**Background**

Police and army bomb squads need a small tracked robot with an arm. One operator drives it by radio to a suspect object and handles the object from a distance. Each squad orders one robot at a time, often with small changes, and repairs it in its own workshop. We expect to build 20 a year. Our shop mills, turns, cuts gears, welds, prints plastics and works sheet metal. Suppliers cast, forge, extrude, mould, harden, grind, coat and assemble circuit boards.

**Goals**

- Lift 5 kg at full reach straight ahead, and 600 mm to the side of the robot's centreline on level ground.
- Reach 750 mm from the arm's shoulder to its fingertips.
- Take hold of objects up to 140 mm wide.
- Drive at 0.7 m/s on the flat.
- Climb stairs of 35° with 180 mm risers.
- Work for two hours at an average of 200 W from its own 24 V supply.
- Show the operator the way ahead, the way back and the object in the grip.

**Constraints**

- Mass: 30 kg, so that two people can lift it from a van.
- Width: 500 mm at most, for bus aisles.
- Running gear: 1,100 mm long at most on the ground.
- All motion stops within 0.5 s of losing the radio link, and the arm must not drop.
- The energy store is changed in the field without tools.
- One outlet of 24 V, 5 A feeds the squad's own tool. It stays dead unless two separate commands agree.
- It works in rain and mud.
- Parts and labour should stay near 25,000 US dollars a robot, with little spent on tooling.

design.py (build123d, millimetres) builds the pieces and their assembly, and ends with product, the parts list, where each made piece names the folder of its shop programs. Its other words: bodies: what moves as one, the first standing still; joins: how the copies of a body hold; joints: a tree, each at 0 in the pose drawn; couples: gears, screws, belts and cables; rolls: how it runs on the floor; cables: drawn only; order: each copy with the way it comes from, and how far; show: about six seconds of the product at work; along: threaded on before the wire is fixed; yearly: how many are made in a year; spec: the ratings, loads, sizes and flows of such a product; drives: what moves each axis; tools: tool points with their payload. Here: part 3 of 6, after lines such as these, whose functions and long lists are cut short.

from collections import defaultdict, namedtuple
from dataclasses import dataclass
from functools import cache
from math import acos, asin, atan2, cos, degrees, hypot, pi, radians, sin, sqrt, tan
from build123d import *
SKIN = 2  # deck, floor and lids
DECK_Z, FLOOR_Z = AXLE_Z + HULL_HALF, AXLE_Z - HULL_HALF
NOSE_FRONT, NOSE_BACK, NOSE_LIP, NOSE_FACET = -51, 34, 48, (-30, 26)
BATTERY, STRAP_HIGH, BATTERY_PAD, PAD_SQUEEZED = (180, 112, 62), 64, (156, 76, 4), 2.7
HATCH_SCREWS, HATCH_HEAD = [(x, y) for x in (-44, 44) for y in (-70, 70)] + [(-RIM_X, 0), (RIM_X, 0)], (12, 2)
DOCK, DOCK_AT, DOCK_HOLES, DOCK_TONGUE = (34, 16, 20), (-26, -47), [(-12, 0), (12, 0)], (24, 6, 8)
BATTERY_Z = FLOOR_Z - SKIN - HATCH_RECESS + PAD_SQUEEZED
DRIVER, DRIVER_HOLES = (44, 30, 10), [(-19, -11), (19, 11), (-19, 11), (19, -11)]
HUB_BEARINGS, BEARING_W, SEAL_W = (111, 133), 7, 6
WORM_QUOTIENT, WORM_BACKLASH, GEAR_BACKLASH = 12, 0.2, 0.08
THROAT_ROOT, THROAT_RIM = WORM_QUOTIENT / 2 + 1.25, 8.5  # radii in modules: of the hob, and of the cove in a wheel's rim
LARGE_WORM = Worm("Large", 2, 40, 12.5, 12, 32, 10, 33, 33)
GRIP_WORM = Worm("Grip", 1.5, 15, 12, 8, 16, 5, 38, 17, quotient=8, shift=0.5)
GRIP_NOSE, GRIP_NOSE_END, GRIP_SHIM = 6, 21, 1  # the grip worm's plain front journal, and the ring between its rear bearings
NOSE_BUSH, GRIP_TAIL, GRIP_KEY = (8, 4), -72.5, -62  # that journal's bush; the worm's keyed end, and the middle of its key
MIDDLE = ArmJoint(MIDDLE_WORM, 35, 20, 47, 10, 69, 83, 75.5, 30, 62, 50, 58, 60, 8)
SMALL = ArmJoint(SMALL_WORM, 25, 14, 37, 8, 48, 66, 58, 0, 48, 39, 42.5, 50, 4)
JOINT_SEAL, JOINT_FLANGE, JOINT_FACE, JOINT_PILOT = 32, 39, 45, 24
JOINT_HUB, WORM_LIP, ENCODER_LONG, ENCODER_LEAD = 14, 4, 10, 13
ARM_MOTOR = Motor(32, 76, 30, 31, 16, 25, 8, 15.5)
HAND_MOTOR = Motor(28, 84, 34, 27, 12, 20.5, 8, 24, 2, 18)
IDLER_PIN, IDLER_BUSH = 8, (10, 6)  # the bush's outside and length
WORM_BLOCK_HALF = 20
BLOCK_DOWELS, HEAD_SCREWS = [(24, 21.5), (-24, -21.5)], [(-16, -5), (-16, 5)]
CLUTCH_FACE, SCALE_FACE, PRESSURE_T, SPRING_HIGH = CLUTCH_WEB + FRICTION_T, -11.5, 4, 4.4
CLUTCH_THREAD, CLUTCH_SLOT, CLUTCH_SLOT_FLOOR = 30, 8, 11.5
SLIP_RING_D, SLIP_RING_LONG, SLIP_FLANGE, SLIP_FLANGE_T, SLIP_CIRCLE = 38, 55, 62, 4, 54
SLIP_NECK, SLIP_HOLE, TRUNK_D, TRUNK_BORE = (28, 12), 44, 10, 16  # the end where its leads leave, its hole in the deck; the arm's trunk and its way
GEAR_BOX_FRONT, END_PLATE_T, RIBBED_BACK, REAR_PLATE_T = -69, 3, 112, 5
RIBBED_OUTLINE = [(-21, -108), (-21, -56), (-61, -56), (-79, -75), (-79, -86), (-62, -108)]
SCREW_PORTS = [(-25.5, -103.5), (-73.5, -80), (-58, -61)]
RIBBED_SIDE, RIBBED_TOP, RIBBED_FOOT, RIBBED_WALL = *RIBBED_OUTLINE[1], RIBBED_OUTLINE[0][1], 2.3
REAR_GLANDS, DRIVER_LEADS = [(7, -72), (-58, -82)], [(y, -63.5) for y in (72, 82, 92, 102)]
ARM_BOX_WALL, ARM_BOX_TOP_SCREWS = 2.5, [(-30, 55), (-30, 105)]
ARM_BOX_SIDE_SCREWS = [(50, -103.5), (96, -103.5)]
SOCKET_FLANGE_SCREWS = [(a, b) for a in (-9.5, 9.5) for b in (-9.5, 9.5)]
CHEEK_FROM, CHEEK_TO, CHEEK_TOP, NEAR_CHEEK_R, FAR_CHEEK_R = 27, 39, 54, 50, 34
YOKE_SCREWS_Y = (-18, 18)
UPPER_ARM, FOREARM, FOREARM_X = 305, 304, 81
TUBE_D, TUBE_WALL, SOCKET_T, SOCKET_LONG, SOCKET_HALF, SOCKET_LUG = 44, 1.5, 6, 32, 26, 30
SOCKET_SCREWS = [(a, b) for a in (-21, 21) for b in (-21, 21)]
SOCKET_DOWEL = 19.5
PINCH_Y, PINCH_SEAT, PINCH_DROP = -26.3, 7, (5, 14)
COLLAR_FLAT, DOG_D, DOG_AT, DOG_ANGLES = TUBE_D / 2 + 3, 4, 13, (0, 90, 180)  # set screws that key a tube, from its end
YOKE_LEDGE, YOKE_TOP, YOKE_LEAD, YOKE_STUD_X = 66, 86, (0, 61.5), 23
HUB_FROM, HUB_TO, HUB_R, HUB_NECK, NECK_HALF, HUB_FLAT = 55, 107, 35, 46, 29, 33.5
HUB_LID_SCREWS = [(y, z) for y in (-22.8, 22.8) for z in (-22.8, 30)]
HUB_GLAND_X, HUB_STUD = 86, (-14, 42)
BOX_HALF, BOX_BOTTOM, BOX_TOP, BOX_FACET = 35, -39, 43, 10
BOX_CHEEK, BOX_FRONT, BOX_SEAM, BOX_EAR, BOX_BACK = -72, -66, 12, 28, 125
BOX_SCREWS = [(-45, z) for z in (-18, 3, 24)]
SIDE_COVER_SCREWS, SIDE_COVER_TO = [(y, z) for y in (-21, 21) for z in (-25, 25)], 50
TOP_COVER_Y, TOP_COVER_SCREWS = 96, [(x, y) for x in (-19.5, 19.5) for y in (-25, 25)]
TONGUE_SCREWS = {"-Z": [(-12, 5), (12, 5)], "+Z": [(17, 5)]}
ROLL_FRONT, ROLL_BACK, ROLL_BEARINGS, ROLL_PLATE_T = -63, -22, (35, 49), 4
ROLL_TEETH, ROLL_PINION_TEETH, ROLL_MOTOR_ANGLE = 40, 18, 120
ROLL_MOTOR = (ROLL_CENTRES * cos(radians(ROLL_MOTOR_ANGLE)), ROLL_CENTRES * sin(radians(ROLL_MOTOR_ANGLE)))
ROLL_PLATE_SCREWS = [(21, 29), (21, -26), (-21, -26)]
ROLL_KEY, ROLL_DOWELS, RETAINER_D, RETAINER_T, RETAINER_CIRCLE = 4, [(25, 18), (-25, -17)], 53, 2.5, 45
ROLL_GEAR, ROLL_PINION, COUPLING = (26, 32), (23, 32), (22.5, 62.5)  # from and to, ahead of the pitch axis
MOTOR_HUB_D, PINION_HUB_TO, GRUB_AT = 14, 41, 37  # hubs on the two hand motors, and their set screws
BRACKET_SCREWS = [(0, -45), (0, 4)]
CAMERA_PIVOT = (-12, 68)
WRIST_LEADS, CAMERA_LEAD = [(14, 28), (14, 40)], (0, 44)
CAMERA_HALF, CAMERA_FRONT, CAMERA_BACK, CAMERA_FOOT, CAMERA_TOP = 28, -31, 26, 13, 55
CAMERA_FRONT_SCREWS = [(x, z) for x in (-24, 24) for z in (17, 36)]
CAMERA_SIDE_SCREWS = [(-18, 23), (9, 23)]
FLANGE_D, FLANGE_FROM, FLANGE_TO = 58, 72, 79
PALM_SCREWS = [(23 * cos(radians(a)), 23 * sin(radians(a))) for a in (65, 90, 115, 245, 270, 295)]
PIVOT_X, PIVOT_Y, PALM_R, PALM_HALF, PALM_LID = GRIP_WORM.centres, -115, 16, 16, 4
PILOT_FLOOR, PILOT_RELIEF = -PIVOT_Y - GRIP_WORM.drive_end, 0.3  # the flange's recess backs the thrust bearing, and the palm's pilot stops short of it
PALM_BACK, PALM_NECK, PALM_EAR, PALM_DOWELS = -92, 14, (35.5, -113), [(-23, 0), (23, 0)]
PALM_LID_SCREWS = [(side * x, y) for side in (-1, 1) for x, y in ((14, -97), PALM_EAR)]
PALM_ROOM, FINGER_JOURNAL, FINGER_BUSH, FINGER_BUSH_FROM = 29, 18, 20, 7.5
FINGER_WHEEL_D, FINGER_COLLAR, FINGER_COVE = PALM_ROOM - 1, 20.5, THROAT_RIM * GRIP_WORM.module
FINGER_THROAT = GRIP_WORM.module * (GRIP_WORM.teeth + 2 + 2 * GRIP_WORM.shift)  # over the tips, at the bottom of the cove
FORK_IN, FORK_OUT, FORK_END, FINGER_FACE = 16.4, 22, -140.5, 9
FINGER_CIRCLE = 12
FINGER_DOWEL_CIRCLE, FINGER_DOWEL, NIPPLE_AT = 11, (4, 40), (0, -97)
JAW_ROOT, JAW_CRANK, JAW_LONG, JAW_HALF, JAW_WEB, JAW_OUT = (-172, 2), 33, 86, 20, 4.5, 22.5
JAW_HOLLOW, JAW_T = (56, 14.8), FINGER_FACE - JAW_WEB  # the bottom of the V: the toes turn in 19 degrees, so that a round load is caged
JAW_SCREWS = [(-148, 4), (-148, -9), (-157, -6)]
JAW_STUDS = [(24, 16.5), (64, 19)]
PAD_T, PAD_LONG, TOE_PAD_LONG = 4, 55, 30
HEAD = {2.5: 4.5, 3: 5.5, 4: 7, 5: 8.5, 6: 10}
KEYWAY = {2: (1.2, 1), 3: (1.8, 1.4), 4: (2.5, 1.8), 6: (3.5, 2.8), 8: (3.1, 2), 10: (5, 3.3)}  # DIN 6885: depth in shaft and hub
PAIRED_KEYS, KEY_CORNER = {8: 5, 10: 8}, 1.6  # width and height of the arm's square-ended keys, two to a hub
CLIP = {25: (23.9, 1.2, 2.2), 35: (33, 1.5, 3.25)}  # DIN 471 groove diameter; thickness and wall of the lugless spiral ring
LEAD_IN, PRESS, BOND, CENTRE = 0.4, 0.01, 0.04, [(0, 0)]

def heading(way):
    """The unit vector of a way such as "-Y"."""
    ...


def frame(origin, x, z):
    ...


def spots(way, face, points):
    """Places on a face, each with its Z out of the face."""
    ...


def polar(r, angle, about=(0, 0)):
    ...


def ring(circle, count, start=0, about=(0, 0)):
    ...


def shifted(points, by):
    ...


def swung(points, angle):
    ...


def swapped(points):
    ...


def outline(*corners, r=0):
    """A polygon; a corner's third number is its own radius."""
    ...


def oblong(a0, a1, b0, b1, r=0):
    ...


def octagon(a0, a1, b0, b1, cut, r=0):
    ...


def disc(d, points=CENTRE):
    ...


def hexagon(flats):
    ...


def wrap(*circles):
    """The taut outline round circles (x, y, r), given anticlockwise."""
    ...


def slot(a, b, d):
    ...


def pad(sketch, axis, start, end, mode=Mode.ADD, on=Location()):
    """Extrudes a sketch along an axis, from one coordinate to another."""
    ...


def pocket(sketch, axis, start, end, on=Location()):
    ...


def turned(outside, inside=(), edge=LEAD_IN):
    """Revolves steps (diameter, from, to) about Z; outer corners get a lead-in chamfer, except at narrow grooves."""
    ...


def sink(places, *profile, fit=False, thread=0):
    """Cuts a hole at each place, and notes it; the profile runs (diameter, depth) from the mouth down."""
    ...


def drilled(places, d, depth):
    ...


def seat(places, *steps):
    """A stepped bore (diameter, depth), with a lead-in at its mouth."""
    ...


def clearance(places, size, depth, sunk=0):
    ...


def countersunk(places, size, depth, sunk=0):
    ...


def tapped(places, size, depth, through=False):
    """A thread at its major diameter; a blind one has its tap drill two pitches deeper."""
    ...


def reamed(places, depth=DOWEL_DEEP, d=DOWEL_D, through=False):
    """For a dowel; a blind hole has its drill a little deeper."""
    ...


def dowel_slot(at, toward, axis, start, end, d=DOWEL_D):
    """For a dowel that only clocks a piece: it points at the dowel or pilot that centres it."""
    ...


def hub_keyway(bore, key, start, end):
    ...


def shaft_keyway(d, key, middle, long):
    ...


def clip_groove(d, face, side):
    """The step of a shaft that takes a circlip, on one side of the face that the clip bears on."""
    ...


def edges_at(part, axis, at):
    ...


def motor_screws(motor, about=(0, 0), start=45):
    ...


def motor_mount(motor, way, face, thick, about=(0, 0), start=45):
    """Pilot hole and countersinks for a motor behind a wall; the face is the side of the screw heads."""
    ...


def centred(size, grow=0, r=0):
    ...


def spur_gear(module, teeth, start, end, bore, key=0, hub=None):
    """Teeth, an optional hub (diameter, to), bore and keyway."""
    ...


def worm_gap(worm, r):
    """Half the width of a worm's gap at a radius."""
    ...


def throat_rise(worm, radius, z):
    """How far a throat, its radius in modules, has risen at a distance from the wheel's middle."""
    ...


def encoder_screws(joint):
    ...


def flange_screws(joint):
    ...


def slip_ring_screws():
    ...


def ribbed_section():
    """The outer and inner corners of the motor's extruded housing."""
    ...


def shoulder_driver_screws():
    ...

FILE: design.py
@cache
def make_ribbed_housing():
    front = -LARGE_WORM.drive_end
    outer, inner = ribbed_section()
    with BuildPart() as housing:
        pad(outline(*outer) - outline(*inner), "Y", front, RIBBED_BACK)
        tapped(spots("-Y", front, SCREW_PORTS), 4, 8)
        tapped(spots("+Y", RIBBED_BACK, SCREW_PORTS), 4, 8)
        clearance(spots("+X", RIBBED_SIDE, shoulder_driver_screws()), 3, RIBBED_WALL)
        drilled(spots("+X", RIBBED_SIDE, DRIVER_LEADS), 6, RIBBED_WALL)
        tapped(spots("+X", RIBBED_SIDE, ARM_BOX_SIDE_SCREWS), 3, 9, through=True)
        tapped(spots("+Z", RIBBED_TOP, ARM_BOX_TOP_SCREWS), 3, 3, through=True)
    return housing.part


@cache
def make_rear_plate():
    with BuildPart() as plate:
        pad(outline((WORM_BLOCK_HALF, RIBBED_FOOT), (WORM_BLOCK_HALF, RIBBED_TOP), *RIBBED_OUTLINE[2:]), "Z", 0, REAR_PLATE_T)
        for bay in (oblong(-47, -25, -97, -60, 6.5), oblong(-19, -3, -104, -60, 6.5), oblong(-19, 16, -104, -83, 6.5)):
            pocket(bay, "Z", 2, REAR_PLATE_T)
        clearance(spots("+Z", REAR_PLATE_T, SCREW_PORTS), 4, REAR_PLATE_T)
        tapped(spots("+Z", REAR_PLATE_T, REAR_GLANDS), 12, REAR_PLATE_T, through=True)
    return plate.part


@cache
def make_arm_box():
    """Behind the shoulder, beside the ribbed housing: it covers the end of the trunk and its junction block."""
    wall, side, front, nose = ARM_BOX_WALL, WORM_BLOCK_HALF, LARGE_WORM.far_end, -70.5
    step, top = front + 10, RIBBED_TOP + ARM_BOX_WALL
    with BuildPart() as box:
        pad(outline((front, RIBBED_FOOT), (RIBBED_BACK, RIBBED_FOOT), (RIBBED_BACK, top), (step, top), (step, nose), (front, nose)), "X", RIBBED_SIDE, side)
        room = [(front, RIBBED_FOOT + wall), (RIBBED_BACK, RIBBED_FOOT + wall), (RIBBED_BACK, RIBBED_TOP), (step + wall, RIBBED_TOP), (step + wall, nose - wall), (front, nose - wall)]
        pocket(outline(*room), "X", RIBBED_SIDE, side - wall)
        pad(oblong(RIBBED_SIDE - 13, side, step, RIBBED_BACK + REAR_PLATE_T), "Z", RIBBED_TOP, top)
        pad(disc(9, ARM_BOX_SIDE_SCREWS), "X", RIBBED_SIDE, side)
        clearance(spots("+X", side, ARM_BOX_SIDE_SCREWS), 3, side - RIBBED_SIDE, sunk=side - RIBBED_SIDE - 4)
        clearance(spots("+Z", top, ARM_BOX_TOP_SCREWS), 3, wall)
    return box.part

# ---------------------------------------------------------------- tubes; Z runs along the tube


def collar(start, floor, top):
    """A faceted collar for a ground tube: two pinch screws take up the play, and three dog-point set screws carry the torque."""
    flat, facet = COLLAR_FLAT, 10.4
    pad(outline((8, -SOCKET_LUG), (flat, -facet), (flat, facet), (facet, flat), (-facet, flat), (-flat, facet), (-flat, -facet), (-8, -SOCKET_LUG)), "Z", start, top)
    seat(spots("+Z", top, CENTRE), (TUBE_D + 0.1, top - floor))
    pocket(slot((0, floor + 3), (0, top + 2), 2.4), "Y", -SOCKET_LUG, -TUBE_D / 2 + 1)
    clearance(spots("-X", -20, pinch_screws(top)), 3, 20, sunk=20 - PINCH_SEAT)
    tapped(spots("-X", 0, pinch_screws(top)), 3, 14, through=True)
    tapped(dogs(COLLAR_FLAT, floor + DOG_AT), 6, 4, through=True)


def dogs(r, z):
    return [frame((*polar(r, angle), z), "+Z", (*polar(1, angle), 0)) for angle in DOG_ANGLES]


def pinch_screws(top):
    return [(PINCH_Y, top - drop) for drop in PINCH_DROP]


@cache
def make_socket():
    half = SOCKET_HALF
    with BuildPart() as socket:
        pad(outline((half, -half), (half, half), (-half, half), (-half, -half), (-8, -SOCKET_LUG, 0), (8, -SOCKET_LUG, 0), r=4), "Z", 0, SOCKET_T)
        collar(SOCKET_T, SOCKET_T, SOCKET_LONG)
        motor_mount(ARM_MOTOR, "-Z", 0, SOCKET_T, start=0)
        drilled(spots("-Z", 0, [(a, b) for a in (-ENCODER_LEAD, ENCODER_LEAD) for b in (-ENCODER_LEAD, ENCODER_LEAD)]), 4, SOCKET_T)
        dowels = ring(2 * SOCKET_DOWEL, 2)
        reamed(spots("-Z", 0, dowels[1:]), SOCKET_T, through=True)
        dowel_slot(*dowels, "Z", 0, SOCKET_T)
        clearance(spots("+Z", SOCKET_T, SOCKET_SCREWS), 4, SOCKET_T)
    return socket.part


def yoke_screws():
    return [(side * (CHEEK_FROM + CHEEK_TO) / 2, y) for side in (-1, 1) for y in YOKE_SCREWS_Y]


def yoke_studs():
    """Square to the yoke's slanting front faces."""
    lean = (SOCKET_LUG - SOCKET_HALF) / (CHEEK_TO - 8)
    return [frame((side * YOKE_STUD_X, lean * (YOKE_STUD_X - 8) - SOCKET_LUG, CHEEK_TOP + SOCKET_T / 2), "+Z", (side * lean, -1, 0)) for side in (-1, 1)]


@cache
def make_yoke():
    top = CHEEK_TOP + SOCKET_T
    with BuildPart() as yoke:
        pad(outline((CHEEK_TO, -SOCKET_HALF), (CHEEK_TO, SOCKET_HALF), (-CHEEK_TO, SOCKET_HALF), (-CHEEK_TO, -SOCKET_HALF), (-8, -SOCKET_LUG), (8, -SOCKET_LUG)), "Z", CHEEK_TOP, top)
        collar(top, YOKE_LEDGE, YOKE_TOP)
        drilled(spots("+Z", YOKE_LEDGE, CENTRE), TUBE_D - 2 * TUBE_WALL, YOKE_LEDGE - CHEEK_TOP - 2.5)
        drilled(spots("+Y", SOCKET_HALF, [YOKE_LEAD]), 8, 8)  # for the elbow motor's lead
        tapped(yoke_studs(), 2.5, 6)
        countersunk(spots("+Z", top, yoke_screws()), 5, SOCKET_T)
    return yoke.part


@cache
def make_tube_rest():
    """A buffer that is bonded to a tube, on its +Y side."""
    with BuildPart() as rest:
        pad(outline((16, -28), (23, -28), (35, -14), (35, 14), (23, 28), (16, 28)), "X", -12, 12)
        pocket(disc(TUBE_D), "Z", -28, 28)
        chamfer(edges_at(rest, "Y", 35).filter_by(Axis.Z), 2)
    return rest.part


def hub_back():
    """The forearm hub's sloping top face: X across the arm, Y along it, Z out of the face."""
    slope = degrees(atan2(HUB_NECK, NECK_HALF) - acos(HUB_R / hypot(HUB_NECK, NECK_HALF)))
    return frame((FOREARM_X, *polar(HUB_R, slope)), "-X", (0, *polar(1, slope)))


def hub_section(top):
    return wrap((0, 0, HUB_R), (NECK_HALF, HUB_NECK, 0), (-HUB_R, HUB_NECK, 0)) & oblong(-HUB_FLAT, HUB_R + 1, -HUB_R - 1, top)


def hub_glands():
    """Underneath and at the heel."""
    heel = polar(1, 225)
    return [frame((HUB_GLAND_X, -HUB_FLAT, 16), "+X", "-Y"), frame((HUB_GLAND_X, *polar(HUB_FLAT, 225)), "+X", (0, *heel))]


@cache
def make_forearm_hub():
    floor = JOINT_FACE + 5
    with BuildPart() as hub:
        pad(hub_section(HUB_NECK + 1), "X", HUB_FROM, HUB_TO)
        pad(disc(MIDDLE.rim), "X", JOINT_FACE, HUB_FROM)
        pocket(wrap((0, 0, 29.3), (0, 29, 11), (-18, 16, 11)), "X", floor, HUB_TO)
        seat(spots("-X", JOINT_FACE, CENTRE), (JOINT_PILOT, floor - JOINT_FACE))
        clearance(spots("+X", floor, flange_screws(MIDDLE)), 4, floor - JOINT_FACE)
        tapped(spots("+X", HUB_TO, HUB_LID_SCREWS), 2.5, 7)
        tapped(spots("-X", HUB_FROM, [HUB_STUD]), 2.5, 6)
        tapped(spots("+Z", HUB_NECK, shifted(SOCKET_SCREWS, (FOREARM_X, 0))), 4, 7)
        drilled(spots("+Z", HUB_NECK, [(FOREARM_X, 0)]), 16, 10)
        drilled([hub_glands()[1] * Pos(0, 0, 2)], 19, 2)
        tapped(hub_glands(), 12, 7, through=True)
        for side in (-1, 1):
            pocket(oblong(side * 2, side * 17, 0, 35, 2.2), "Z", -2.5, 0, on=hub_back())
        pocket(oblong(-6, 6, 37.5, 50, 2.2), "Z", -4, 0, on=hub_back())
    return hub.part


@cache
def make_hub_lid():
    with BuildPart() as lid:
        pad(hub_section(HUB_NECK - 0.3), "Z", 0, SKIN)
        clearance(spots("+Z", SKIN, HUB_LID_SCREWS), 2.5, SKIN)
        clearance(spots("+Z", SKIN, DRIVER_HOLES[:2]), 3, SKIN)
    return lid.part


# ---------------------------------------------------------------- wrist; the origin is on the pitch axis, forward is -Y


def box_section(inset=0):
    return octagon(inset - BOX_HALF, BOX_HALF - inset, BOX_BOTTOM + inset, BOX_TOP - inset, BOX_FACET - 0.6 * inset)


def box_room(play=0):
    return oblong(5 - BOX_HALF + play, BOX_HALF - 5 - play, BOX_BOTTOM + 3 + play, BOX_TOP - 3 - play, 10.5 - play)


@cache
def make_wrist_case():
    with BuildPart() as case:
        pad(box_section(), "Y", BOX_FRONT, BOX_SEAM)
        for z, inward in ((BOX_TOP, -2), (BOX_BOTTOM, 2)):
            pocket(outline((BOX_FRONT, z), (BOX_FRONT + 2, z), (BOX_FRONT, z + inward)), "X", -BOX_HALF, BOX_HALF)
        low, high, fall = BOX_BOTTOM + BOX_FACET, BOX_TOP - BOX_FACET, BOX_FRONT - BOX_CHEEK + 2
        cheek = outline((BOX_FRONT, low), (BOX_FRONT, high), (BOX_CHEEK, high - fall), (BOX_CHEEK, low + fall))
        for side in (-1, 1):  # the side walls run on at both ends
            for wall in (cheek, oblong(BOX_SEAM, BOX_EAR, -29, 29)):
                pad(wall, "X", side * (BOX_HALF - 5), side * BOX_HALF)
        pocket(box_room(), "Y", BOX_FRONT, BOX_SEAM)
        seat(spots("+X", BOX_HALF, CENTRE), (JOINT_PILOT, 5))
        countersunk(spots("-X", BOX_HALF - 5, flange_screws(SMALL)), 4, 5)
        pocket(oblong(-20, 20, -22, 22, 6.5), "X", -BOX_HALF, 5 - BOX_HALF)
        tapped(spots("-X", -BOX_HALF, SIDE_COVER_SCREWS), 3, 5, through=True)
        clearance(spots("-X", -BOX_HALF, BOX_SCREWS), 3, 5)
        clearance(spots("+Z", BOX_TOP, BRACKET_SCREWS[:1] + TONGUE_SCREWS["+Z"]), 3, 3)
        tapped(spots("+Z", BOX_TOP, BRACKET_SCREWS[1:]), 3, 3, through=True)
        clearance(spots("-Z", BOX_BOTTOM, TONGUE_SCREWS["-Z"]), 3, 3)
    return case.part


def top_cover_screws():
    return shifted(TOP_COVER_SCREWS, (0, TOP_COVER_Y))


@cache
def make_wrist_cover():
    """The long rear part of the wrist box, over the roll and grip motors."""
    top, wall = BOX_TOP - 0.5, 2.5
    with BuildPart() as cover:
        pad(box_section(0.5), "Y", BOX_SEAM, BOX_BACK)
        chamfer(edges_at(cover, "Y", BOX_BACK), 3)
        pocket(box_section(wall), "Y", BOX_SEAM, BOX_BACK - 3)
        pad(oblong(-18, 18, BOX_BOTTOM + 3.1, BOX_BOTTOM + 10), "Y", 0, BOX_SEAM + 6)  # tongues
        pad(oblong(-18, 18, BOX_BOTTOM + 1, BOX_BOTTOM + 4), "Y", BOX_SEAM, BOX_SEAM + 6)
        pad(oblong(12.5, 20, BOX_TOP - 10, BOX_TOP - 3.1), "Y", 0, BOX_SEAM + 6)
        pad(oblong(12.5, 20, BOX_TOP - 4, BOX_TOP - 1), "Y", BOX_SEAM, BOX_SEAM + 6)
        for side in (-1, 1):
            pocket(oblong(BOX_SEAM, BOX_EAR + 0.3, -29.3, 29.3), "X", side * (BOX_HALF - 6), side * BOX_HALF)
        pad(disc(8, top_cover_screws()), "Z", top - 9, top)
        pocket(oblong(-15.4, 15.4, TOP_COVER_Y - 22.5, TOP_COVER_Y + 22.5), "Z", top - 10, top)
        drilled(spots("+Z", top, top_cover_screws()), 2.3, 9)
        drilled(spots("+Z", BOX_TOP - 3, TONGUE_SCREWS["+Z"]), 2.3, 7)
        drilled(spots("-Z", BOX_BOTTOM + 3, TONGUE_SCREWS["-Z"]), 2.3, 7)
        drilled(spots("+Z", top, WRIST_LEADS), 8, wall)
    return cover.part


@cache
def make_top_cover():
    with BuildPart() as cover:
        pad(oblong(-20, 20, -26, 26), "Z", 0, 4)
        pad(disc(9, TOP_COVER_SCREWS), "Z", 0, 4)
        clearance(spots("+Z", 4, TOP_COVER_SCREWS), 3, 4, sunk=1.5)
        clearance(spots("+Z", 4, swapped(DRIVER_HOLES)), 3, 4)
    return cover.part


@cache
def make_side_cover():
    high = SIDE_COVER_TO - BOX_HALF
    with BuildPart() as cover:
        pad(oblong(-23, 23, -29, 29, 3), "Z", 0, high)
        chamfer(edges_at(cover, "Z", high), 1.5)
        pad(disc(11, SIDE_COVER_SCREWS), "Z", 0, high - 2)
        pocket(oblong(-16, 16, -24, 24, 1), "Z", 0, high - 3)
        clearance(spots("+Z", high, SIDE_COVER_SCREWS), 3, high, sunk=3)
        clearance(spots("+Z", high, swapped(DRIVER_HOLES)), 3, 3)
    return cover.part


def retainer_screws():
    return ring(RETAINER_CIRCLE, 3, 90)


@cache
def make_roll_housing():
    front, back, floor, long = ROLL_FRONT, ROLL_BACK, -ROLL_BEARINGS[0], ROLL_BEARINGS[1] + BEARING_W - ROLL_BEARINGS[0]
    with BuildPart() as housing:
        pad(box_room(0.1), "Y", front, back)
        pocket(wrap((0, 0, 22), (*ROLL_MOTOR, 11.5)), "Y", back - 11, back)
        pocket(disc(RETAINER_D + 0.4), "Y", floor, back)
        pocket(disc(MOTOR_HUB_D + 1, [ROLL_MOTOR]), "Y", -PINION_HUB_TO - 2, back)
        seat(spots("+Y", floor, CENTRE), (SMALL.seat - PRESS, long), (SMALL.seat - 4, long + 1))
        seat(spots("-Y", front, CENTRE), (SMALL.seat + 5, SEAL_W))
        for low, high in ((-33, -24), (27.5, 36)):
            pocket(oblong(-15 if low < 0 else 4, 15, low, high, 3.5), "Y", back - (20 if low < 0 else 16), back)
        pocket(oblong(-15, 15, -33, 0, 3.5), "Y", floor, back)  # opens the lower pocket into the retainer's room
        for low, high, end, bottom in ((-32, -22, -44, -6), (-18, 18, -40, 23), (22, 35, -40, 6)):
            pocket(oblong(front + 6, end, low, high, 4.2), "X", bottom, BOX_HALF)
        tapped(spots("+Y", floor, retainer_screws()), 3, 6.5)
        tapped(spots("+Y", back, ROLL_PLATE_SCREWS), 3, 8)
        reamed(spots("+Y", back, ROLL_DOWELS))
        tapped(spots("-X", 5.1 - BOX_HALF, BOX_SCREWS), 3, 7)
        tapped(spots("+Z", BOX_TOP - 3.1, BRACKET_SCREWS[:1]), 3, 8)
    return housing.part


@cache
def make_roll_retainer():
    """Clamps the roll bearings' outer rings, and so takes a push on the gripper."""
    with BuildPart() as plate:
        pad(disc(RETAINER_D) - disc(SMALL.seat - 3) - disc(MOTOR_HUB_D + 1, [ROLL_MOTOR]), "Z", 0, RETAINER_T)
        countersunk(spots("-Z", 0, retainer_screws()), 3, RETAINER_T)
    return plate.part


@cache
def make_roll_plate():
    with BuildPart() as plate:
        pad(box_room(0.2), "Z", 0, ROLL_PLATE_T)
        motor_mount(HAND_MOTOR, "+Z", ROLL_PLATE_T, ROLL_PLATE_T, start=ROLL_MOTOR_ANGLE + 45)
        motor_mount(HAND_MOTOR, "+Z", ROLL_PLATE_T, ROLL_PLATE_T, ROLL_MOTOR, ROLL_MOTOR_ANGLE + 15)
        clearance(spots("+Z", ROLL_PLATE_T, ROLL_PLATE_SCREWS), 3, ROLL_PLATE_T)
        reamed(spots("+Z", ROLL_PLATE_T, ROLL_DOWELS[1:]), ROLL_PLATE_T, through=True)
        dowel_slot(*ROLL_DOWELS, "Z", 0, ROLL_PLATE_T)
    return plate.part


@cache
def make_roll_shaft():
    """Z points forward from the pitch axis; it ends in the bright tool flange."""
    d, groove, collar_at = SMALL.shaft + PRESS, clip_groove(SMALL.shaft, ROLL_GEAR[0], -1), ROLL_BEARINGS[1] + BEARING_W
    with BuildPart() as shaft:
        steps = [(d, groove[1] - 1.8, groove[1]), groove, (d, groove[2], collar_at), (SMALL.shaft + 5, collar_at, FLANGE_FROM), (FLANGE_D, FLANGE_FROM, FLANGE_TO)]
        turned(steps, [(MOTOR_HUB_D + 1, groove[1] - 1.8, COUPLING[1] + 1.5), (13, COUPLING[1] + 1.5, PILOT_FLOOR), (25, PILOT_FLOOR, FLANGE_TO)])
        shaft_keyway(SMALL.shaft, ROLL_KEY, ROLL_GEAR[0] + 4.5, 8)
        reamed(spots("+Z", FLANGE_TO, PALM_DOWELS), FLANGE_TO - FLANGE_FROM, 4, through=True)
        tapped(spots("+Z", FLANGE_TO, PALM_SCREWS), 3, FLANGE_TO - FLANGE_FROM, through=True)
    return shaft.part


@cache
def make_roll_gear(stock=0):
    """Its teeth are hardened. Stock is left in the bore for grinding."""
    with BuildPart() as gear:
        spur_gear(1, ROLL_TEETH, *ROLL_GEAR, SMALL.shaft - stock, ROLL_KEY, (31, ROLL_BEARINGS[0]))
    return gear.part


def grub_hole():
    """In a hub on a hand motor, a quarter turn from the key."""
    tapped(spots("-Y", -MOTOR_HUB_D / 2, [(0, GRUB_AT)]), 3, MOTOR_HUB_D / 2 - 3, through=True)


@cache
def make_roll_pinion(stock=0):
    """Hardened and ground like its gear."""
    with BuildPart() as pinion:
        spur_gear(1, ROLL_PINION_TEETH, *ROLL_PINION, HAND_MOTOR.shaft - stock, HAND_MOTOR.key, (MOTOR_HUB_D, PINION_HUB_TO))
        grub_hole()
    return pinion.part


@cache
def make_grip_coupling():
    """A closed sleeve, keyed to the motor; the worm's keyed end slides into it as the palm goes on."""
    with BuildPart() as sleeve:
        turned([(MOTOR_HUB_D, *COUPLING)], [(HAND_MOTOR.shaft, *COUPLING)])
        hub_keyway(HAND_MOTOR.shaft, HAND_MOTOR.key, *COUPLING)
        grub_hole()
    return sleeve.part


@cache
def make_camera_bracket():
    rail = BOX_TOP + 7
    with BuildPart() as bracket:
        pad(outline((-19, BOX_TOP), (19, BOX_TOP), (19, BOX_TOP + 2), (14, rail), (-14, rail), (-19, BOX_TOP + 2)), "Y", -57, BOX_SEAM - 3.5)
        pocket(outline((-57, BOX_TOP + 2), (-52, rail), (-57, rail)), "X", -19, 19)
        pad(outline((8, rail), (8, 64), (0, 74), (-24, 74), (-33, 68), (-49, 66, 6), (-52, 56, 4), (-40, rail)), "X", -12, 12)
        pad(oblong(-8, 8, -57, -46, 3), "Z", 53, 56)  # thumb tab
        pocket(oblong(-9, 9, -48, -41, 2), "Z", 61, 76)
        pocket(slot(*TONGUE_SCREWS["+Z"], *shifted(TONGUE_SCREWS["+Z"], (0, BOX_SEAM)), 6.5), "Z", BOX_TOP, rail)  # clears a screw's head
        pocket(oblong(-27, 9, 56, 80), "X", -5.1, 5.1)
        for side in (-1, 1):
            for y in (-20, -2):
                pocket(oblong(y - 5, y + 5, 53, 62, 2), "X", side * 8, side * 12)
        clearance(spots("+Z", 76, BRACKET_SCREWS), 3, 76 - BOX_TOP, sunk=76 - BOX_TOP - 6)
        clearance(spots("-X", -12, [CAMERA_PIVOT]), 4, 24, sunk=2)
    return bracket.part


@cache
def make_camera_case():
    """The origin is on the tilt pivot."""
    half, wall = CAMERA_HALF, 2.5
    with BuildPart() as case:
        pad(octagon(-half, half, CAMERA_FOOT, CAMERA_TOP, 2), "Y", CAMERA_FRONT, CAMERA_BACK)
        pad(wrap((0, 0, 7), (11, CAMERA_FOOT, 0), (-11, CAMERA_FOOT, 0)), "X", -5.1, 5.1)
        pocket(oblong(wall - half, half - wall, CAMERA_FOOT + wall, CAMERA_TOP - wall), "Y", CAMERA_FRONT, CAMERA_BACK - wall)
        pad(disc(7.5, CAMERA_FRONT_SCREWS), "Y", CAMERA_FRONT, CAMERA_FRONT + 9)
        drilled(spots("-Y", CAMERA_FRONT, CAMERA_FRONT_SCREWS), 2.3, 9)
        drilled(spots("+X", 6, CENTRE), 4.2, 12)
        for way, side in (("+X", 1), ("-X", -1)):
            pad(disc(8, CAMERA_SIDE_SCREWS), "X", side * 19.5, side * half)
            clearance(spots(way, side * half, CAMERA_SIDE_SCREWS), 3, half - 19.5, sunk=1.5)
        drilled(spots("+Y", CAMERA_BACK, [CAMERA_LEAD]), 8, wall)
    return case.part


@cache
def make_camera_front():
    with BuildPart() as front:
        pad(octagon(-CAMERA_HALF, CAMERA_HALF, CAMERA_FOOT, CAMERA_TOP, 2), "Z", 0, 3)
        pocket(oblong(-12, 12, 24, 46, 3), "Z", 0, 3)
        pocket(oblong(-15.2, 15.2, 20.8, 49.2), "Z", 0, 1)
        clearance(spots("+Z", 3, CAMERA_FRONT_SCREWS), 3, 3)
    return front.part


@cache
def make_camera_hood():
    half, top = CAMERA_HALF + 2.1, CAMERA_TOP + 4
    with BuildPart() as hood:
        pad(outline((-half, 35), (half, 35), (half, top - 4), (half - 4, top), (4 - half, top), (-half, top - 4)), "Y", -46, 39)
        pad(outline((-46, top), (-46, top - 4), (-29, 35), (24, 35), (39, top - 5), (39, top)), "X", -half, half, Mode.INTERSECT)
        pocket(octagon(-CAMERA_HALF - 0.1, CAMERA_HALF + 0.1, 0, CAMERA_TOP, 2), "Y", -46, 39)
    return hood.part


# ---------------------------------------------------------------- gripper; in the wrist's frame


def palm_plan():
    left = [(PIVOT_X, PIVOT_Y, PALM_R), (*PALM_EAR, 4.5), (20, PALM_BACK, 0)]
    return wrap((0, PIVOT_Y - GRIP_NOSE_END + 1.5, 6), *left, *[(-x, y, r) for x, y, r in left[::-1]])


def pivots():
    return [(-PIVOT_X, PIVOT_Y), (PIVOT_X, PIVOT_Y)]


@cache
def make_palm():
    flange, top, rear = -FLANGE_TO - 6, PALM_HALF - PALM_LID, -PILOT_FLOOR - PILOT_RELIEF
    with BuildPart() as palm:
        pad(disc(54), "Y", flange, -FLANGE_TO)
        pad(disc(24.97), "Y", -FLANGE_TO, rear)
        pad(palm_plan(), "Z", -PALM_HALF, top)
        waist = [slot((side * (PALM_NECK + 3.5), flange - 3.5), (side * 30, flange - 3.5), flange - PALM_BACK) for side in (-1, 1)]
        pad(oblong(-PALM_NECK - 4, PALM_NECK + 4, PALM_BACK, flange) - waist, "Z", -PALM_HALF, top)
        for place in spots("+Z", top, pivots()):
            seat([place], (PALM_ROOM, top + FINGER_BUSH_FROM), (FINGER_BUSH, top + PALM_HALF))
        seat(spots("+Y", rear, CENTRE), (GRIP_WORM.seat - PRESS, GRIP_WORM.far_end + GRIP_WORM.drive_end - PILOT_RELIEF))
        reamed(spots("+Y", PIVOT_Y - GRIP_WORM.far_end, CENTRE), NOSE_BUSH[1] + 0.5, NOSE_BUSH[0])  # blind, so that no dirt reaches the bush
        tapped(spots("-Z", -PALM_HALF, [NIPPLE_AT]), 6, PALM_HALF - GRIP_WORM.seat / 2 + 1, through=True)
        clearance(spots("-Y", flange, PALM_SCREWS), 3, 6)
        for at in PALM_DOWELS:
            dowel_slot(at, *CENTRE, "Y", flange, -FLANGE_TO, 4)
        tapped(spots("+Z", top, PALM_LID_SCREWS), 3, 7)
    return palm.part


@cache
def make_palm_lid():
    """Its spigots sit in the wheels' rooms and carry the load on the upper bushes into the palm."""
    top = PALM_HALF
    with BuildPart() as lid:
        pad(palm_plan(), "Z", top - PALM_LID, top)
        pad(disc(PALM_ROOM - 0.03, pivots()), "Z", FINGER_BUSH_FROM, top - PALM_LID)
        seat(spots("-Z", FINGER_BUSH_FROM, pivots()), (FINGER_BUSH, top - FINGER_BUSH_FROM))
        countersunk(spots("+Z", top, PALM_LID_SCREWS), 3, PALM_LID)
    return lid.part


def flank_point(worm, r, z, side):
    """The furthest that one flank of a worm reaches, at a radius and a level of its wheel, as it rolls through the gap on +X."""
    pitch, tip, reach = worm.module * worm.teeth / 2, worm.module * (worm.quotient / 2 + 1.25), []
    for turn in [k / 20 for k in range(-1200, 1201)]:
        x, y = polar(r, turn)
        if (radius := hypot(worm.centres - x, z)) <= tip:
            middle = worm.lead * atan2(z, worm.centres - x) / (2 * pi)
            flank = middle + side * ((worm.lead + WORM_BACKLASH) / 2 - worm_gap(worm, radius))
            reach.append(side * (turn + degrees((flank - y) / pitch)))
    return polar(r, side * max(reach))


def finger_gap(z):
    """The section of a finger wheel's tooth gap at a level: two flanks that bear along the worm's, and a round root."""
    worm = GRIP_WORM
    foot, root = [worm.centres - sqrt((worm.module * (worm.quotient / 2 + high)) ** 2 - z**2) for high in (1, 1.25)]
    mouth = FINGER_THROAT / 2 + throat_rise(worm, THROAT_RIM, z) + 0.1
    with BuildSketch() as sketch:
        with BuildLine():
            a, b = [Spline(*[flank_point(worm, foot + k * (mouth - foot) / 4, z, side) for k in range(5)]) for side in (-1, 1)]
            Spline(a @ 0, (a @ 0 + b @ 0).normalized() * root, b @ 0, tangents=(-(a % 0), b % 0))
            RadiusArc(b @ 1, a @ 1, mouth)
        make_face()
    return Pos(0, 0, z) * sketch.sketch


@cache
def make_finger_wheel():
    """Runs on the hardened worm in molybdenum disulphide grease, fed through the palm's nipple."""
    # The bar is aluminium bronze CuAl10Ni5Fe4, EN 12163 R740.
    journal, collar_at, half = FINGER_JOURNAL - 0.05, FINGER_BUSH_FROM - 1.1, GRIP_WORM.face / 2
    sections = [finger_gap(k * half / 5) for k in range(-5, 6)]
    with BuildPart() as gap:
        loft(sections)
    with BuildPart() as wheel:
        turned([(journal, -FORK_IN, -collar_at), (FINGER_COLLAR, -collar_at, collar_at), (journal, collar_at, FORK_IN)])
        pad(disc(FINGER_WHEEL_D), "Z", -half, half)
        revolve(Plane.XZ * disc(2 * FINGER_COVE, [(FINGER_THROAT / 2 + FINGER_COVE, 0)]), Axis.Z, mode=Mode.SUBTRACT)
        with PolarLocations(0, GRIP_WORM.teeth):
            add(gap.part, mode=Mode.SUBTRACT)
        for way, face in (("+Z", FORK_IN), ("-Z", -FORK_IN)):
            tapped(spots(way, face, ring(FINGER_CIRCLE, 2, 60) + ring(FINGER_CIRCLE, 2, 120)), 2.5, 6)
        reamed(spots("+Z", FORK_IN, ring(FINGER_DOWEL_CIRCLE, 2)), 2 * FORK_IN, FINGER_DOWEL[0], through=True)
    return wheel.part


def finger_dowels(side):
    """They pass through fork and wheel, and are driven out from either side."""
    return ring(FINGER_DOWEL_CIRCLE, 2, 0, (side * PIVOT_X, PIVOT_Y))


def finger_screws(side):
    return [p for turn in (60, 120) for p in ring(FINGER_CIRCLE, 2, turn, (side * PIVOT_X, PIVOT_Y))]


@cache
def make_finger(side):
    """The fork on a pivot; side is +1 for the left finger and -1 for the right."""
    with BuildPart() as finger:
        pad(wrap((PIVOT_X, PIVOT_Y, 15), (FINGER_FACE + 7, -166, 7)), "Z", -FORK_OUT, FORK_OUT)
        pocket(outline((0, -133), (FINGER_FACE, -139, 4.5), (FINGER_FACE, -180), (0, -180)), "Z", -FORK_OUT, FORK_OUT)
        pad(outline((-90, FORK_OUT), (-140, FORK_OUT), (-165, 4), (-175, 4), (-175, -12), (-142, -FORK_OUT), (-90, -FORK_OUT)), "X", 0, 40, Mode.INTERSECT)
        pocket(oblong(FORK_END, -80, -FORK_IN, FORK_IN, 3.2), "X", 0, 40)
        pocket(outline((-143.5, 15.5), (-167, -3), (-166, -10), (-143.5, -17), r=3.2), "X", FINGER_FACE + 4, 40)
        if side < 0:
            mirror(about=Plane.YZ, mode=Mode.REPLACE)
        clearance(spots("+X" if side > 0 else "-X", side * (FINGER_FACE + 4), JAW_SCREWS), 3, 4)
        for way, face in (("+Z", FORK_OUT), ("-Z", -FORK_OUT)):
            drilled(spots(way, face, [(side * PIVOT_X, PIVOT_Y)]), 22, 0.4)
            clearance(spots(way, face, finger_screws(side)), 2.5, FORK_OUT - FORK_IN, sunk=2.8)
        reamed(spots("+Z", FORK_OUT, finger_dowels(side)), 2 * FORK_OUT, FINGER_DOWEL[0], through=True)  # both arms in line
    return finger.part


def on_jaw(points):
    """Places (y, z) of the wrist, as (along, across) on the cranked jaw."""
    return swung([(JAW_ROOT[0] - y, z - JAW_ROOT[1]) for y, z in points], -JAW_CRANK)


def jaw_faces(side):
    """The two faces of a jaw's V, from its root and from its tip: X runs toward the hollow, and Z into the grip."""
    faces = []
    for start in (0, JAW_LONG):
        along = Vector(JAW_HOLLOW[0] - start, 0, -side * (JAW_HOLLOW[1] - JAW_WEB))
        faces.append(frame((start, 0, -side * JAW_WEB), along, along.cross(Vector(0, side * along.X, 0))))
    return faces


@cache
def make_jaw(side):
    """X runs along the jaw, Y across it; Z is minus the wrist's X."""
    flange, tip = JAW_HALF - 4, JAW_LONG + 8
    with BuildPart() as jaw:
        tail = on_jaw([(-142, 12), (-142, -15), (-166, -13)])
        pad(outline((0, JAW_HALF), (-8, flange), *tail, (0, -JAW_HALF)), "Z", JAW_WEB, FINGER_FACE)
        vee = [(0, JAW_WEB), (*JAW_HOLLOW, 6.5), (JAW_LONG, JAW_WEB)]
        pad(outline(*vee, (JAW_LONG, FINGER_FACE), (JAW_HOLLOW[0], JAW_HOLLOW[1] + JAW_T), (0, FINGER_FACE)), "Y", -flange, flange)
        for edge in (-1, 1):
            pad(outline(*vee, (tip, JAW_WEB), (tip, 8), (67, JAW_OUT), (44, JAW_OUT), (3, 18), (0, 15)), "Y", edge * flange, edge * JAW_HALF)
        pocket(oblong(3, 70, -9, 9, 2.2), "Z", JAW_WEB, JAW_OUT)
        pocket(oblong(77, JAW_LONG - 2.5, -14, 14, 2.2), "Z", JAW_WEB, JAW_OUT)
        if side > 0:
            mirror(about=Plane.XY, mode=Mode.REPLACE)
        tapped(spots("-Z" if side > 0 else "+Z", -side * FINGER_FACE, on_jaw(JAW_SCREWS)), 3, JAW_T, through=True)
        tapped(spots("+Y", JAW_HALF, [(x, -side * z) for x, z in JAW_STUDS]), 3, 4, through=True)
    return jaw.part


@cache
def make_pad(long):
    with BuildPart() as rubber:
        pad(oblong(0, long, 2 - JAW_HALF, JAW_HALF - 2, 2), "Z", 0, PAD_T)
    return rubber.part


# ---------------------------------------------------------------- bought parts, modelled simply


def screw_body(size, long, head, key, key_top):
    """A screw from its head's half section; the shank points to -Z."""
    tip = 0.12 * size
    revolve(Plane.XZ * outline((0, -long), (size / 2 - tip, -long), (size / 2, tip - long), *head, (0, head[-1][1])), Axis.Z)
    pocket(hexagon(key), "Z", key_top - 0.35 * size, key_top)


@cache
def make_cap_screw(size, long):
    r = HEAD[size] / 2
    with BuildPart() as screw:
        screw_body(size, long, [(size / 2, 0), (r, 0), (r, 0.9 * size), (r - 0.1 * size, size)], round(0.8 * size * 2) / 2, size)
    return screw.part


@cache
def make_button_screw(size, long):
    r, high = 0.95 * size, 0.55 * size
    with BuildPart() as screw:
        screw_body(size, long, [(size / 2, 0), (r, 0), (r, 0.15 * high), (0.9 * r, 0.4 * high), (0.42 * r, high)], 0.5 * size + 0.5, high)
    return screw.part


@cache
def make_flat_screw(size, long):
    with BuildPart() as screw:
        screw_body(size, long, [(size / 2, -0.62 * size), (1.12 * size, 0)], 0.5 * size + 0.5, 0)
    return screw.part


@cache
def make_tapping_screw(size, long):
    with BuildPart() as screw:
        revolve(Plane.XZ * outline((0, -long), (0.3, -long), (size / 2, 2.3 - long), (size / 2, 0), (2.75, 0), (2.75, 1.4), (1.8, 2.4), (0, 2.4)), Axis.Z)
        pocket(oblong(-1.5, 1.5, -0.3, 0.3), "Z", 1.1, 2.4)
        pocket(oblong(-0.3, 0.3, -1.5, 1.5), "Z", 1.1, 2.4)
    return screw.part


@cache
def make_shoulder_screw():
    with BuildPart() as screw:
        turned([(6, -6, 0), (IDLER_PIN - 0.05, 0, 8), (13, 8, 11)], edge=0.3)
        pocket(hexagon(4), "Z", 8.5, 11)
    return screw.part


@cache
def make_set_screw():
    with BuildPart() as screw:
        turned([(DOG_D - 0.05, -5, -3.5), (6, -3.5, 0)], edge=0.3)
        pocket(hexagon(3), "Z", -2, 0)
    return screw.part


@cache
def make_grub_screw(size, long):
    with BuildPart() as screw:
        turned([(size, -long, 0)], edge=0.12 * size)
        pocket(hexagon(size / 2), "Z", -0.4 * size, 0)
    return screw.part


@cache
def make_grease_nipple():
    with BuildPart() as nipple:
        turned([(6, -6, 0)])
        pad(hexagon(7), "Z", 0, 3)
        sink(spots("+Z", 3, CENTRE), (5, 0), (2, 1.5))
    return nipple.part


@cache
def make_hatch_screw():
    head, high = HATCH_HEAD
    with BuildPart() as screw:
        turned([(4, -7, 0), (head, 0, high)], edge=0.3)
        pocket(disc(head - 2) - disc(head - 5), "Z", high - 1.2, high)
    return screw.part


@cache
def make_dowel(d, long):
    with BuildPart() as pin:
        turned([(d, 0, long)], edge=d / 10)
    return pin.part

@cache
def make_tube(long):
    """Its holes are drilled through the collars at assembly, with the joints' axes set parallel."""
    with BuildPart() as tube:
        turned([(TUBE_D, 0, long)], [(TUBE_D - 2 * TUBE_WALL, 0, long)], edge=0)
        drilled(dogs(TUBE_D / 2, DOG_AT) + dogs(TUBE_D / 2, long - DOG_AT), DOG_D, 2 * TUBE_WALL)
    return tube.part


@cache
def make_nut(size, flats, high):
    with BuildPart() as nut:
        pad(hexagon(flats) - disc(size), "Z", 0, high)
    return nut.part


@cache
def make_lock_nut(size, flats, high, insert):
    with BuildPart() as nut:
        pad(hexagon(flats), "Z", 0, high)
        pad(disc(flats - 0.8), "Z", high, insert)
        drilled(spots("+Z", insert, CENTRE), size, insert)
    return nut.part


@cache
def make_ring_nut():
    with BuildPart() as nut:
        turned([(45, 0, 7)], [(CLUTCH_THREAD, 0, 7)])
        for angle in range(0, 360, 90):
            pocket(outline(*swung([(20.5, -2.5), (23, -2.5), (23, 2.5), (20.5, 2.5)], angle)), "Z", 0, 7)
    return nut.part


@cache
def make_disc_spring():
    """As squeezed; it stands 4.9 high when free."""
    with BuildPart() as spring:
        revolve(Plane.XZ * outline((15.5, SPRING_HIGH - 3.5), (30.5, 0), (31.5, 0), (31.5, 3.5), (16.5, SPRING_HIGH), (15.5, SPRING_HIGH)), Axis.Z)
    return spring.part


@cache
def make_stepped(*steps, bore=0):
    """A round part of steps (diameter, from, to)."""
    with BuildPart() as part:
        turned(steps, [(bore, steps[0][1], steps[-1][2])] if bore else (), edge=0)
    return part.part


@cache
def make_race(bore, outside, wide, outer):
    split = bore + 0.32 * (outside - bore)
    with BuildPart() as race:
        if outer:
            seal, rim = split / 2 + 0.1, outside / 2 - 0.17 * (outside - bore)
            half = [(seal, 0.3), (rim, 0.3), (rim, 0), (outside / 2 - 0.3, 0), (outside / 2, 0.3)]
            revolve(Plane.XZ * outline(*half, *[(r, wide - z) for r, z in half[::-1]]), Axis.Z)
        else:
            turned([(split, 0, wide)], [(bore, 0, wide)], edge=0.3)
    return race.part


@cache
def make_thrust_ring(bore, outside, wide, housing):
    washer = 0.3 * wide
    with BuildPart() as race:
        if housing:
            turned([(outside, 0, washer), (outside - 1, washer, wide - washer - 0.05)], [(bore + 0.2, 0, wide - washer - 0.05)], edge=0.2)
        else:
            turned([(outside - 0.2, wide - washer, wide)], [(bore, wide - washer, wide)], edge=0.2)
    return race.part


@cache
def make_o_ring(bore, cord):
    with BuildPart() as seal:
        Torus((bore + cord) / 2, cord / 2)
    return seal.part


@cache
def make_grommet(bore, hole, long):
    """Its collar stands on Z = 0; the stem is 0.2 larger than the hole."""
    with BuildPart() as grommet:
        turned([(hole + 0.2, -long, 0), (hole + 3, 0, 1)], [(bore, -long, 1)], edge=0.3)
    return grommet.part


@cache
def make_seal(shaft, outside, wide=SEAL_W):
    """Its lip faces -Z; the section is given in shares of its height and width."""
    section = [(1, 0), (1, 1), (0.1, 1), (0, 0.5), (0, 0.4), (0.25, 0.25), (0.35, 0.75), (0.75, 0.75), (0.75, 0)]
    with BuildPart() as seal:
        revolve(Plane.XZ * outline(*[((shaft + a * (outside - shaft)) / 2, b * wide) for a, b in section]), Axis.Z)
    return seal.part


@cache
def make_circlip(shaft):
    """A spiral ring, which is wound into its groove and needs no room for pliers."""
    groove, thick, wall = CLIP[shaft]
    with BuildPart() as clip:
        pad(disc(groove + 2 * wall) - disc(groove) - oblong(0, shaft, -0.5, 0.5), "Z", 0, thick)
    return clip.part


@cache
def make_key(size, long):
    """DIN 6885, form B in pairs and A singly; it lies along Z with its foot on X = 0."""
    with BuildPart() as key:
        if size in PAIRED_KEYS:
            pad(centred((size, long)), "X", 0, PAIRED_KEYS[size])
        else:
            pad(slot((0, (size - long) / 2), (0, (long - size) / 2), size), "X", 0, size)
    return key.part


@cache
def make_motor_case(motor):
    with BuildPart() as case:
        turned([(motor.tail, -motor.long, -motor.head), (motor.d, -motor.head, 0), (motor.pilot - 0.04, 0, 2)])
        drilled(spots("+Z", 2, CENTRE), motor.shaft + 0.1, 12.1)
        drilled(spots("+Z", 0, motor_screws(motor)), 3, 7)
    return case.part


@cache
def make_motor_shaft(motor):
    """With its key, or with a tang of half its diameter."""
    with BuildPart() as shaft:
        turned([(motor.shaft - BOND, -10, motor.reach)], edge=0.3)
        if key := motor.key:
            pad(oblong(0, motor.shaft / 2 + KEYWAY[key][1] - 0.2, -key / 2, key / 2), "Z", motor.reach - 1 - motor.key_long, motor.reach - 1)
        else:
            for side in (-1, 1):
                pocket(oblong(-5, 5, side * motor.shaft / 4, side * 5), "Z", motor.reach - 5.7, motor.reach)
    return shaft.part


@cache
def make_encoder_board(joint):
    with BuildPart() as board:
        pad(disc(joint.encoder_circle + 5) - disc(joint.shaft + 6), "Z", -2, 0)
        clearance(spots("+Z", 0, encoder_screws(joint)), 2.5, 2)
    return board.part


@cache
def make_encoder_rotor(joint):
    with BuildPart() as rotor:
        turned([(joint.encoder_circle - 6, 0, 4), (joint.shaft + 5, 4, ENCODER_LONG)], [(joint.shaft + BOND, 0, ENCODER_LONG)], edge=0.3)
    return rotor.part


@cache
def make_read_head():
    with BuildPart() as head:
        pad(oblong(-19.5, -12.5, -9, 9), "Y", 26.6, NOSE_BACK)
        clearance(spots("-Y", 26.6, HEAD_SCREWS), 2.5, NOSE_BACK - 26.6, sunk=NOSE_BACK - 26.6 - 4)
    return head.part


@cache
def make_module(size, holes=(), through=False, top_entry=False):
    """An electronic unit in its case, standing on Z = 0; its keyed sockets are in its long sides, or in its top."""
    with BuildPart() as module:
        pad(centred(size, r=1.5), "Z", 0, size[2])
        if through:
            clearance(spots("+Z", size[2], holes), 3, size[2], sunk=size[2] - 3)
        elif holes:
            drilled(spots("-Z", 0, holes), 3, 7)
        for side in (-1, 1) if holes else ():
            for x in (-11, 0, 11):
                socket = [(x - 4, 2.5), (x + 4, 2.5), (x + 4, 6), (x + 2.5, 7.5), (x - 4, 7.5)]
                if top_entry:
                    pocket(outline(*[(a, side * b) for a, b in socket]), "Z", size[2] - 2, size[2])
                else:
                    pocket(outline(*socket), "Y", side * (size[1] / 2 - 2), side * size[1] / 2)
    return module.part


@cache
def make_battery():
    """It plugs onto the dock's tongue as it is pushed up through the floor."""
    ledge = FLOOR_Z + STRAP_HIGH - DOCK[2] - BATTERY_Z - 0.5
    with BuildPart() as pack:
        pad(centred(BATTERY, r=1.5), "Z", 0, BATTERY[2])
        pocket(Pos(*DOCK_AT) * centred(DOCK, 1), "Z", ledge, BATTERY[2])
        pocket(Pos(*DOCK_AT) * centred(DOCK_TONGUE, 0.05), "Z", ledge - DOCK_TONGUE[2], ledge)
    return pack.part


@cache
def make_battery_dock():
    with BuildPart() as dock:
        pad(centred(DOCK, r=1.5), "Z", -DOCK[2], 0)
        pad(centred(DOCK_TONGUE, r=1), "Z", -DOCK[2] - DOCK_TONGUE[2], -DOCK[2])
        drilled(spots("+Z", 0, DOCK_HOLES), 3, 7)
    return dock.part


@cache
def make_slip_ring(stator):
    """Z = 0 is the turret case's underside; the rotor's rubber sleeve is pushed into the turret shaft, and the stator reaches through the deck."""
    with BuildPart() as part:
        if stator:
            neck = SLIP_NECK[1] - SLIP_RING_LONG
            turned([(SLIP_NECK[0], -SLIP_RING_LONG, neck), (SLIP_RING_D, neck, -SLIP_FLANGE_T), (SLIP_FLANGE, -SLIP_FLANGE_T, 0)], edge=1)
            sink(spots("+Z", 0, CENTRE), (41, 0), (41, 2.5), (14.1, 2.5), (14.1, SLIP_RING_LONG - 3))
            clearance(spots("-Z", -SLIP_FLANGE_T, slip_ring_screws()), 3, SLIP_FLANGE_T)
        else:
            turned([(14, 3 - SLIP_RING_LONG, -1), (MIDDLE.bore + 0.04, -1, 12)])
    return part.part


@cache
def make_deck_plug():
    """Its cable leaves along -Y."""
    with BuildPart() as plug:
        turned([(22, 0, 9), (18, 9, 23)], edge=0.8)
        pad(disc(13, [(0, 15)]), "Y", -24, 0)
        drilled(spots("-Z", 0, CENTRE), 16, 7)
    return plug.part


@cache
def make_drive_camera():
    with BuildPart() as camera:
        pad(oblong(-11.5, 11.5, -14.5, 8), "Y", NOSE_FRONT - 6, NOSE_FRONT - 0.5)
        pad(oblong(-9.9, 9.9, -12.9, 5.9, 2), "Y", NOSE_FRONT - 6.8, NOSE_FRONT - 6)
        drilled(spots("-Y", NOSE_FRONT - 6.8, [(0, -3.5)]), 9, 0.4)
    return camera.part


@cache
def make_wrist_camera():
    with BuildPart() as camera:
        pad(oblong(-19.5, 19.5, 17, 50, 2), "Y", -23, 15)
        pad(disc(20, [(0, 35)]), "Y", CAMERA_FRONT + 1, -23)
        for way, side in (("+X", 1), ("-X", -1)):
            drilled(spots(way, side * 19.5, CAMERA_SIDE_SCREWS), 3, 6)
    return camera.part


@cache
def make_gland():
    with BuildPart() as gland:
        pad(hexagon(15), "Z", 0, 3.5)
        turned([(12, -8, 5.5), (16.7, 5.5, 17), (13, 17, 22)], edge=0.8)
        drilled(spots("+Z", 22, CENTRE), 6.5, 30)
    return gland.part


@cache
def make_main_switch():
    with BuildPart() as switch:
        turned([(15, -34, -12), (16, -12, 0), (24, 0, 5)], edge=0.6)
        pad(oblong(-11, 11, -3, 3, 2), "Z", 5, 16)
    return switch.part


@cache
def make_tool_socket():
    with BuildPart() as socket:
        pad(oblong(-12.7, 12.7, -12.7, 12.7, 3), "Z", 0, 1.5)
        turned([(15.8, -12, 0), (20, 0, 5)])
        sink(spots("+Z", 5, CENTRE), (16, 0), (16, 3), (7, 3), (7, 1))
        clearance(spots("+Z", 1.5, SOCKET_FLANGE_SCREWS), 3, 1.5)
    return socket.part


@cache
def make_antenna():
    with BuildPart() as whip:
        turned([(10, -10, 0), (15, 0, 24), (9, 24, 274), (14, 274, 302), (10, 302, 340), (12, 340, 451)], edge=1)
    return whip.part


# ---------------------------------------------------------------- where the pieces go, and in which order

places, bodies = defaultdict(list), defaultdict(list, hull=[])
order, joins, joints, couples, drives, wheels = [], [], [], [], [], []
kits, HERE = {}, Location()


def point(place, *at):
    return [round(v, 3) for v in (place * Pos(*at or (0, 0, 0))).position]


def direction(place, way):
    return [round(v, 6) for v in (place * Pos(heading(way))).position - place.position]


def meshing(angle, teeth, other, line=0):
    """The angle of a gear that meshes with one at this angle; the line runs from that one to it."""
    return line + 180 + 180 / other - (angle - line) * teeth / other
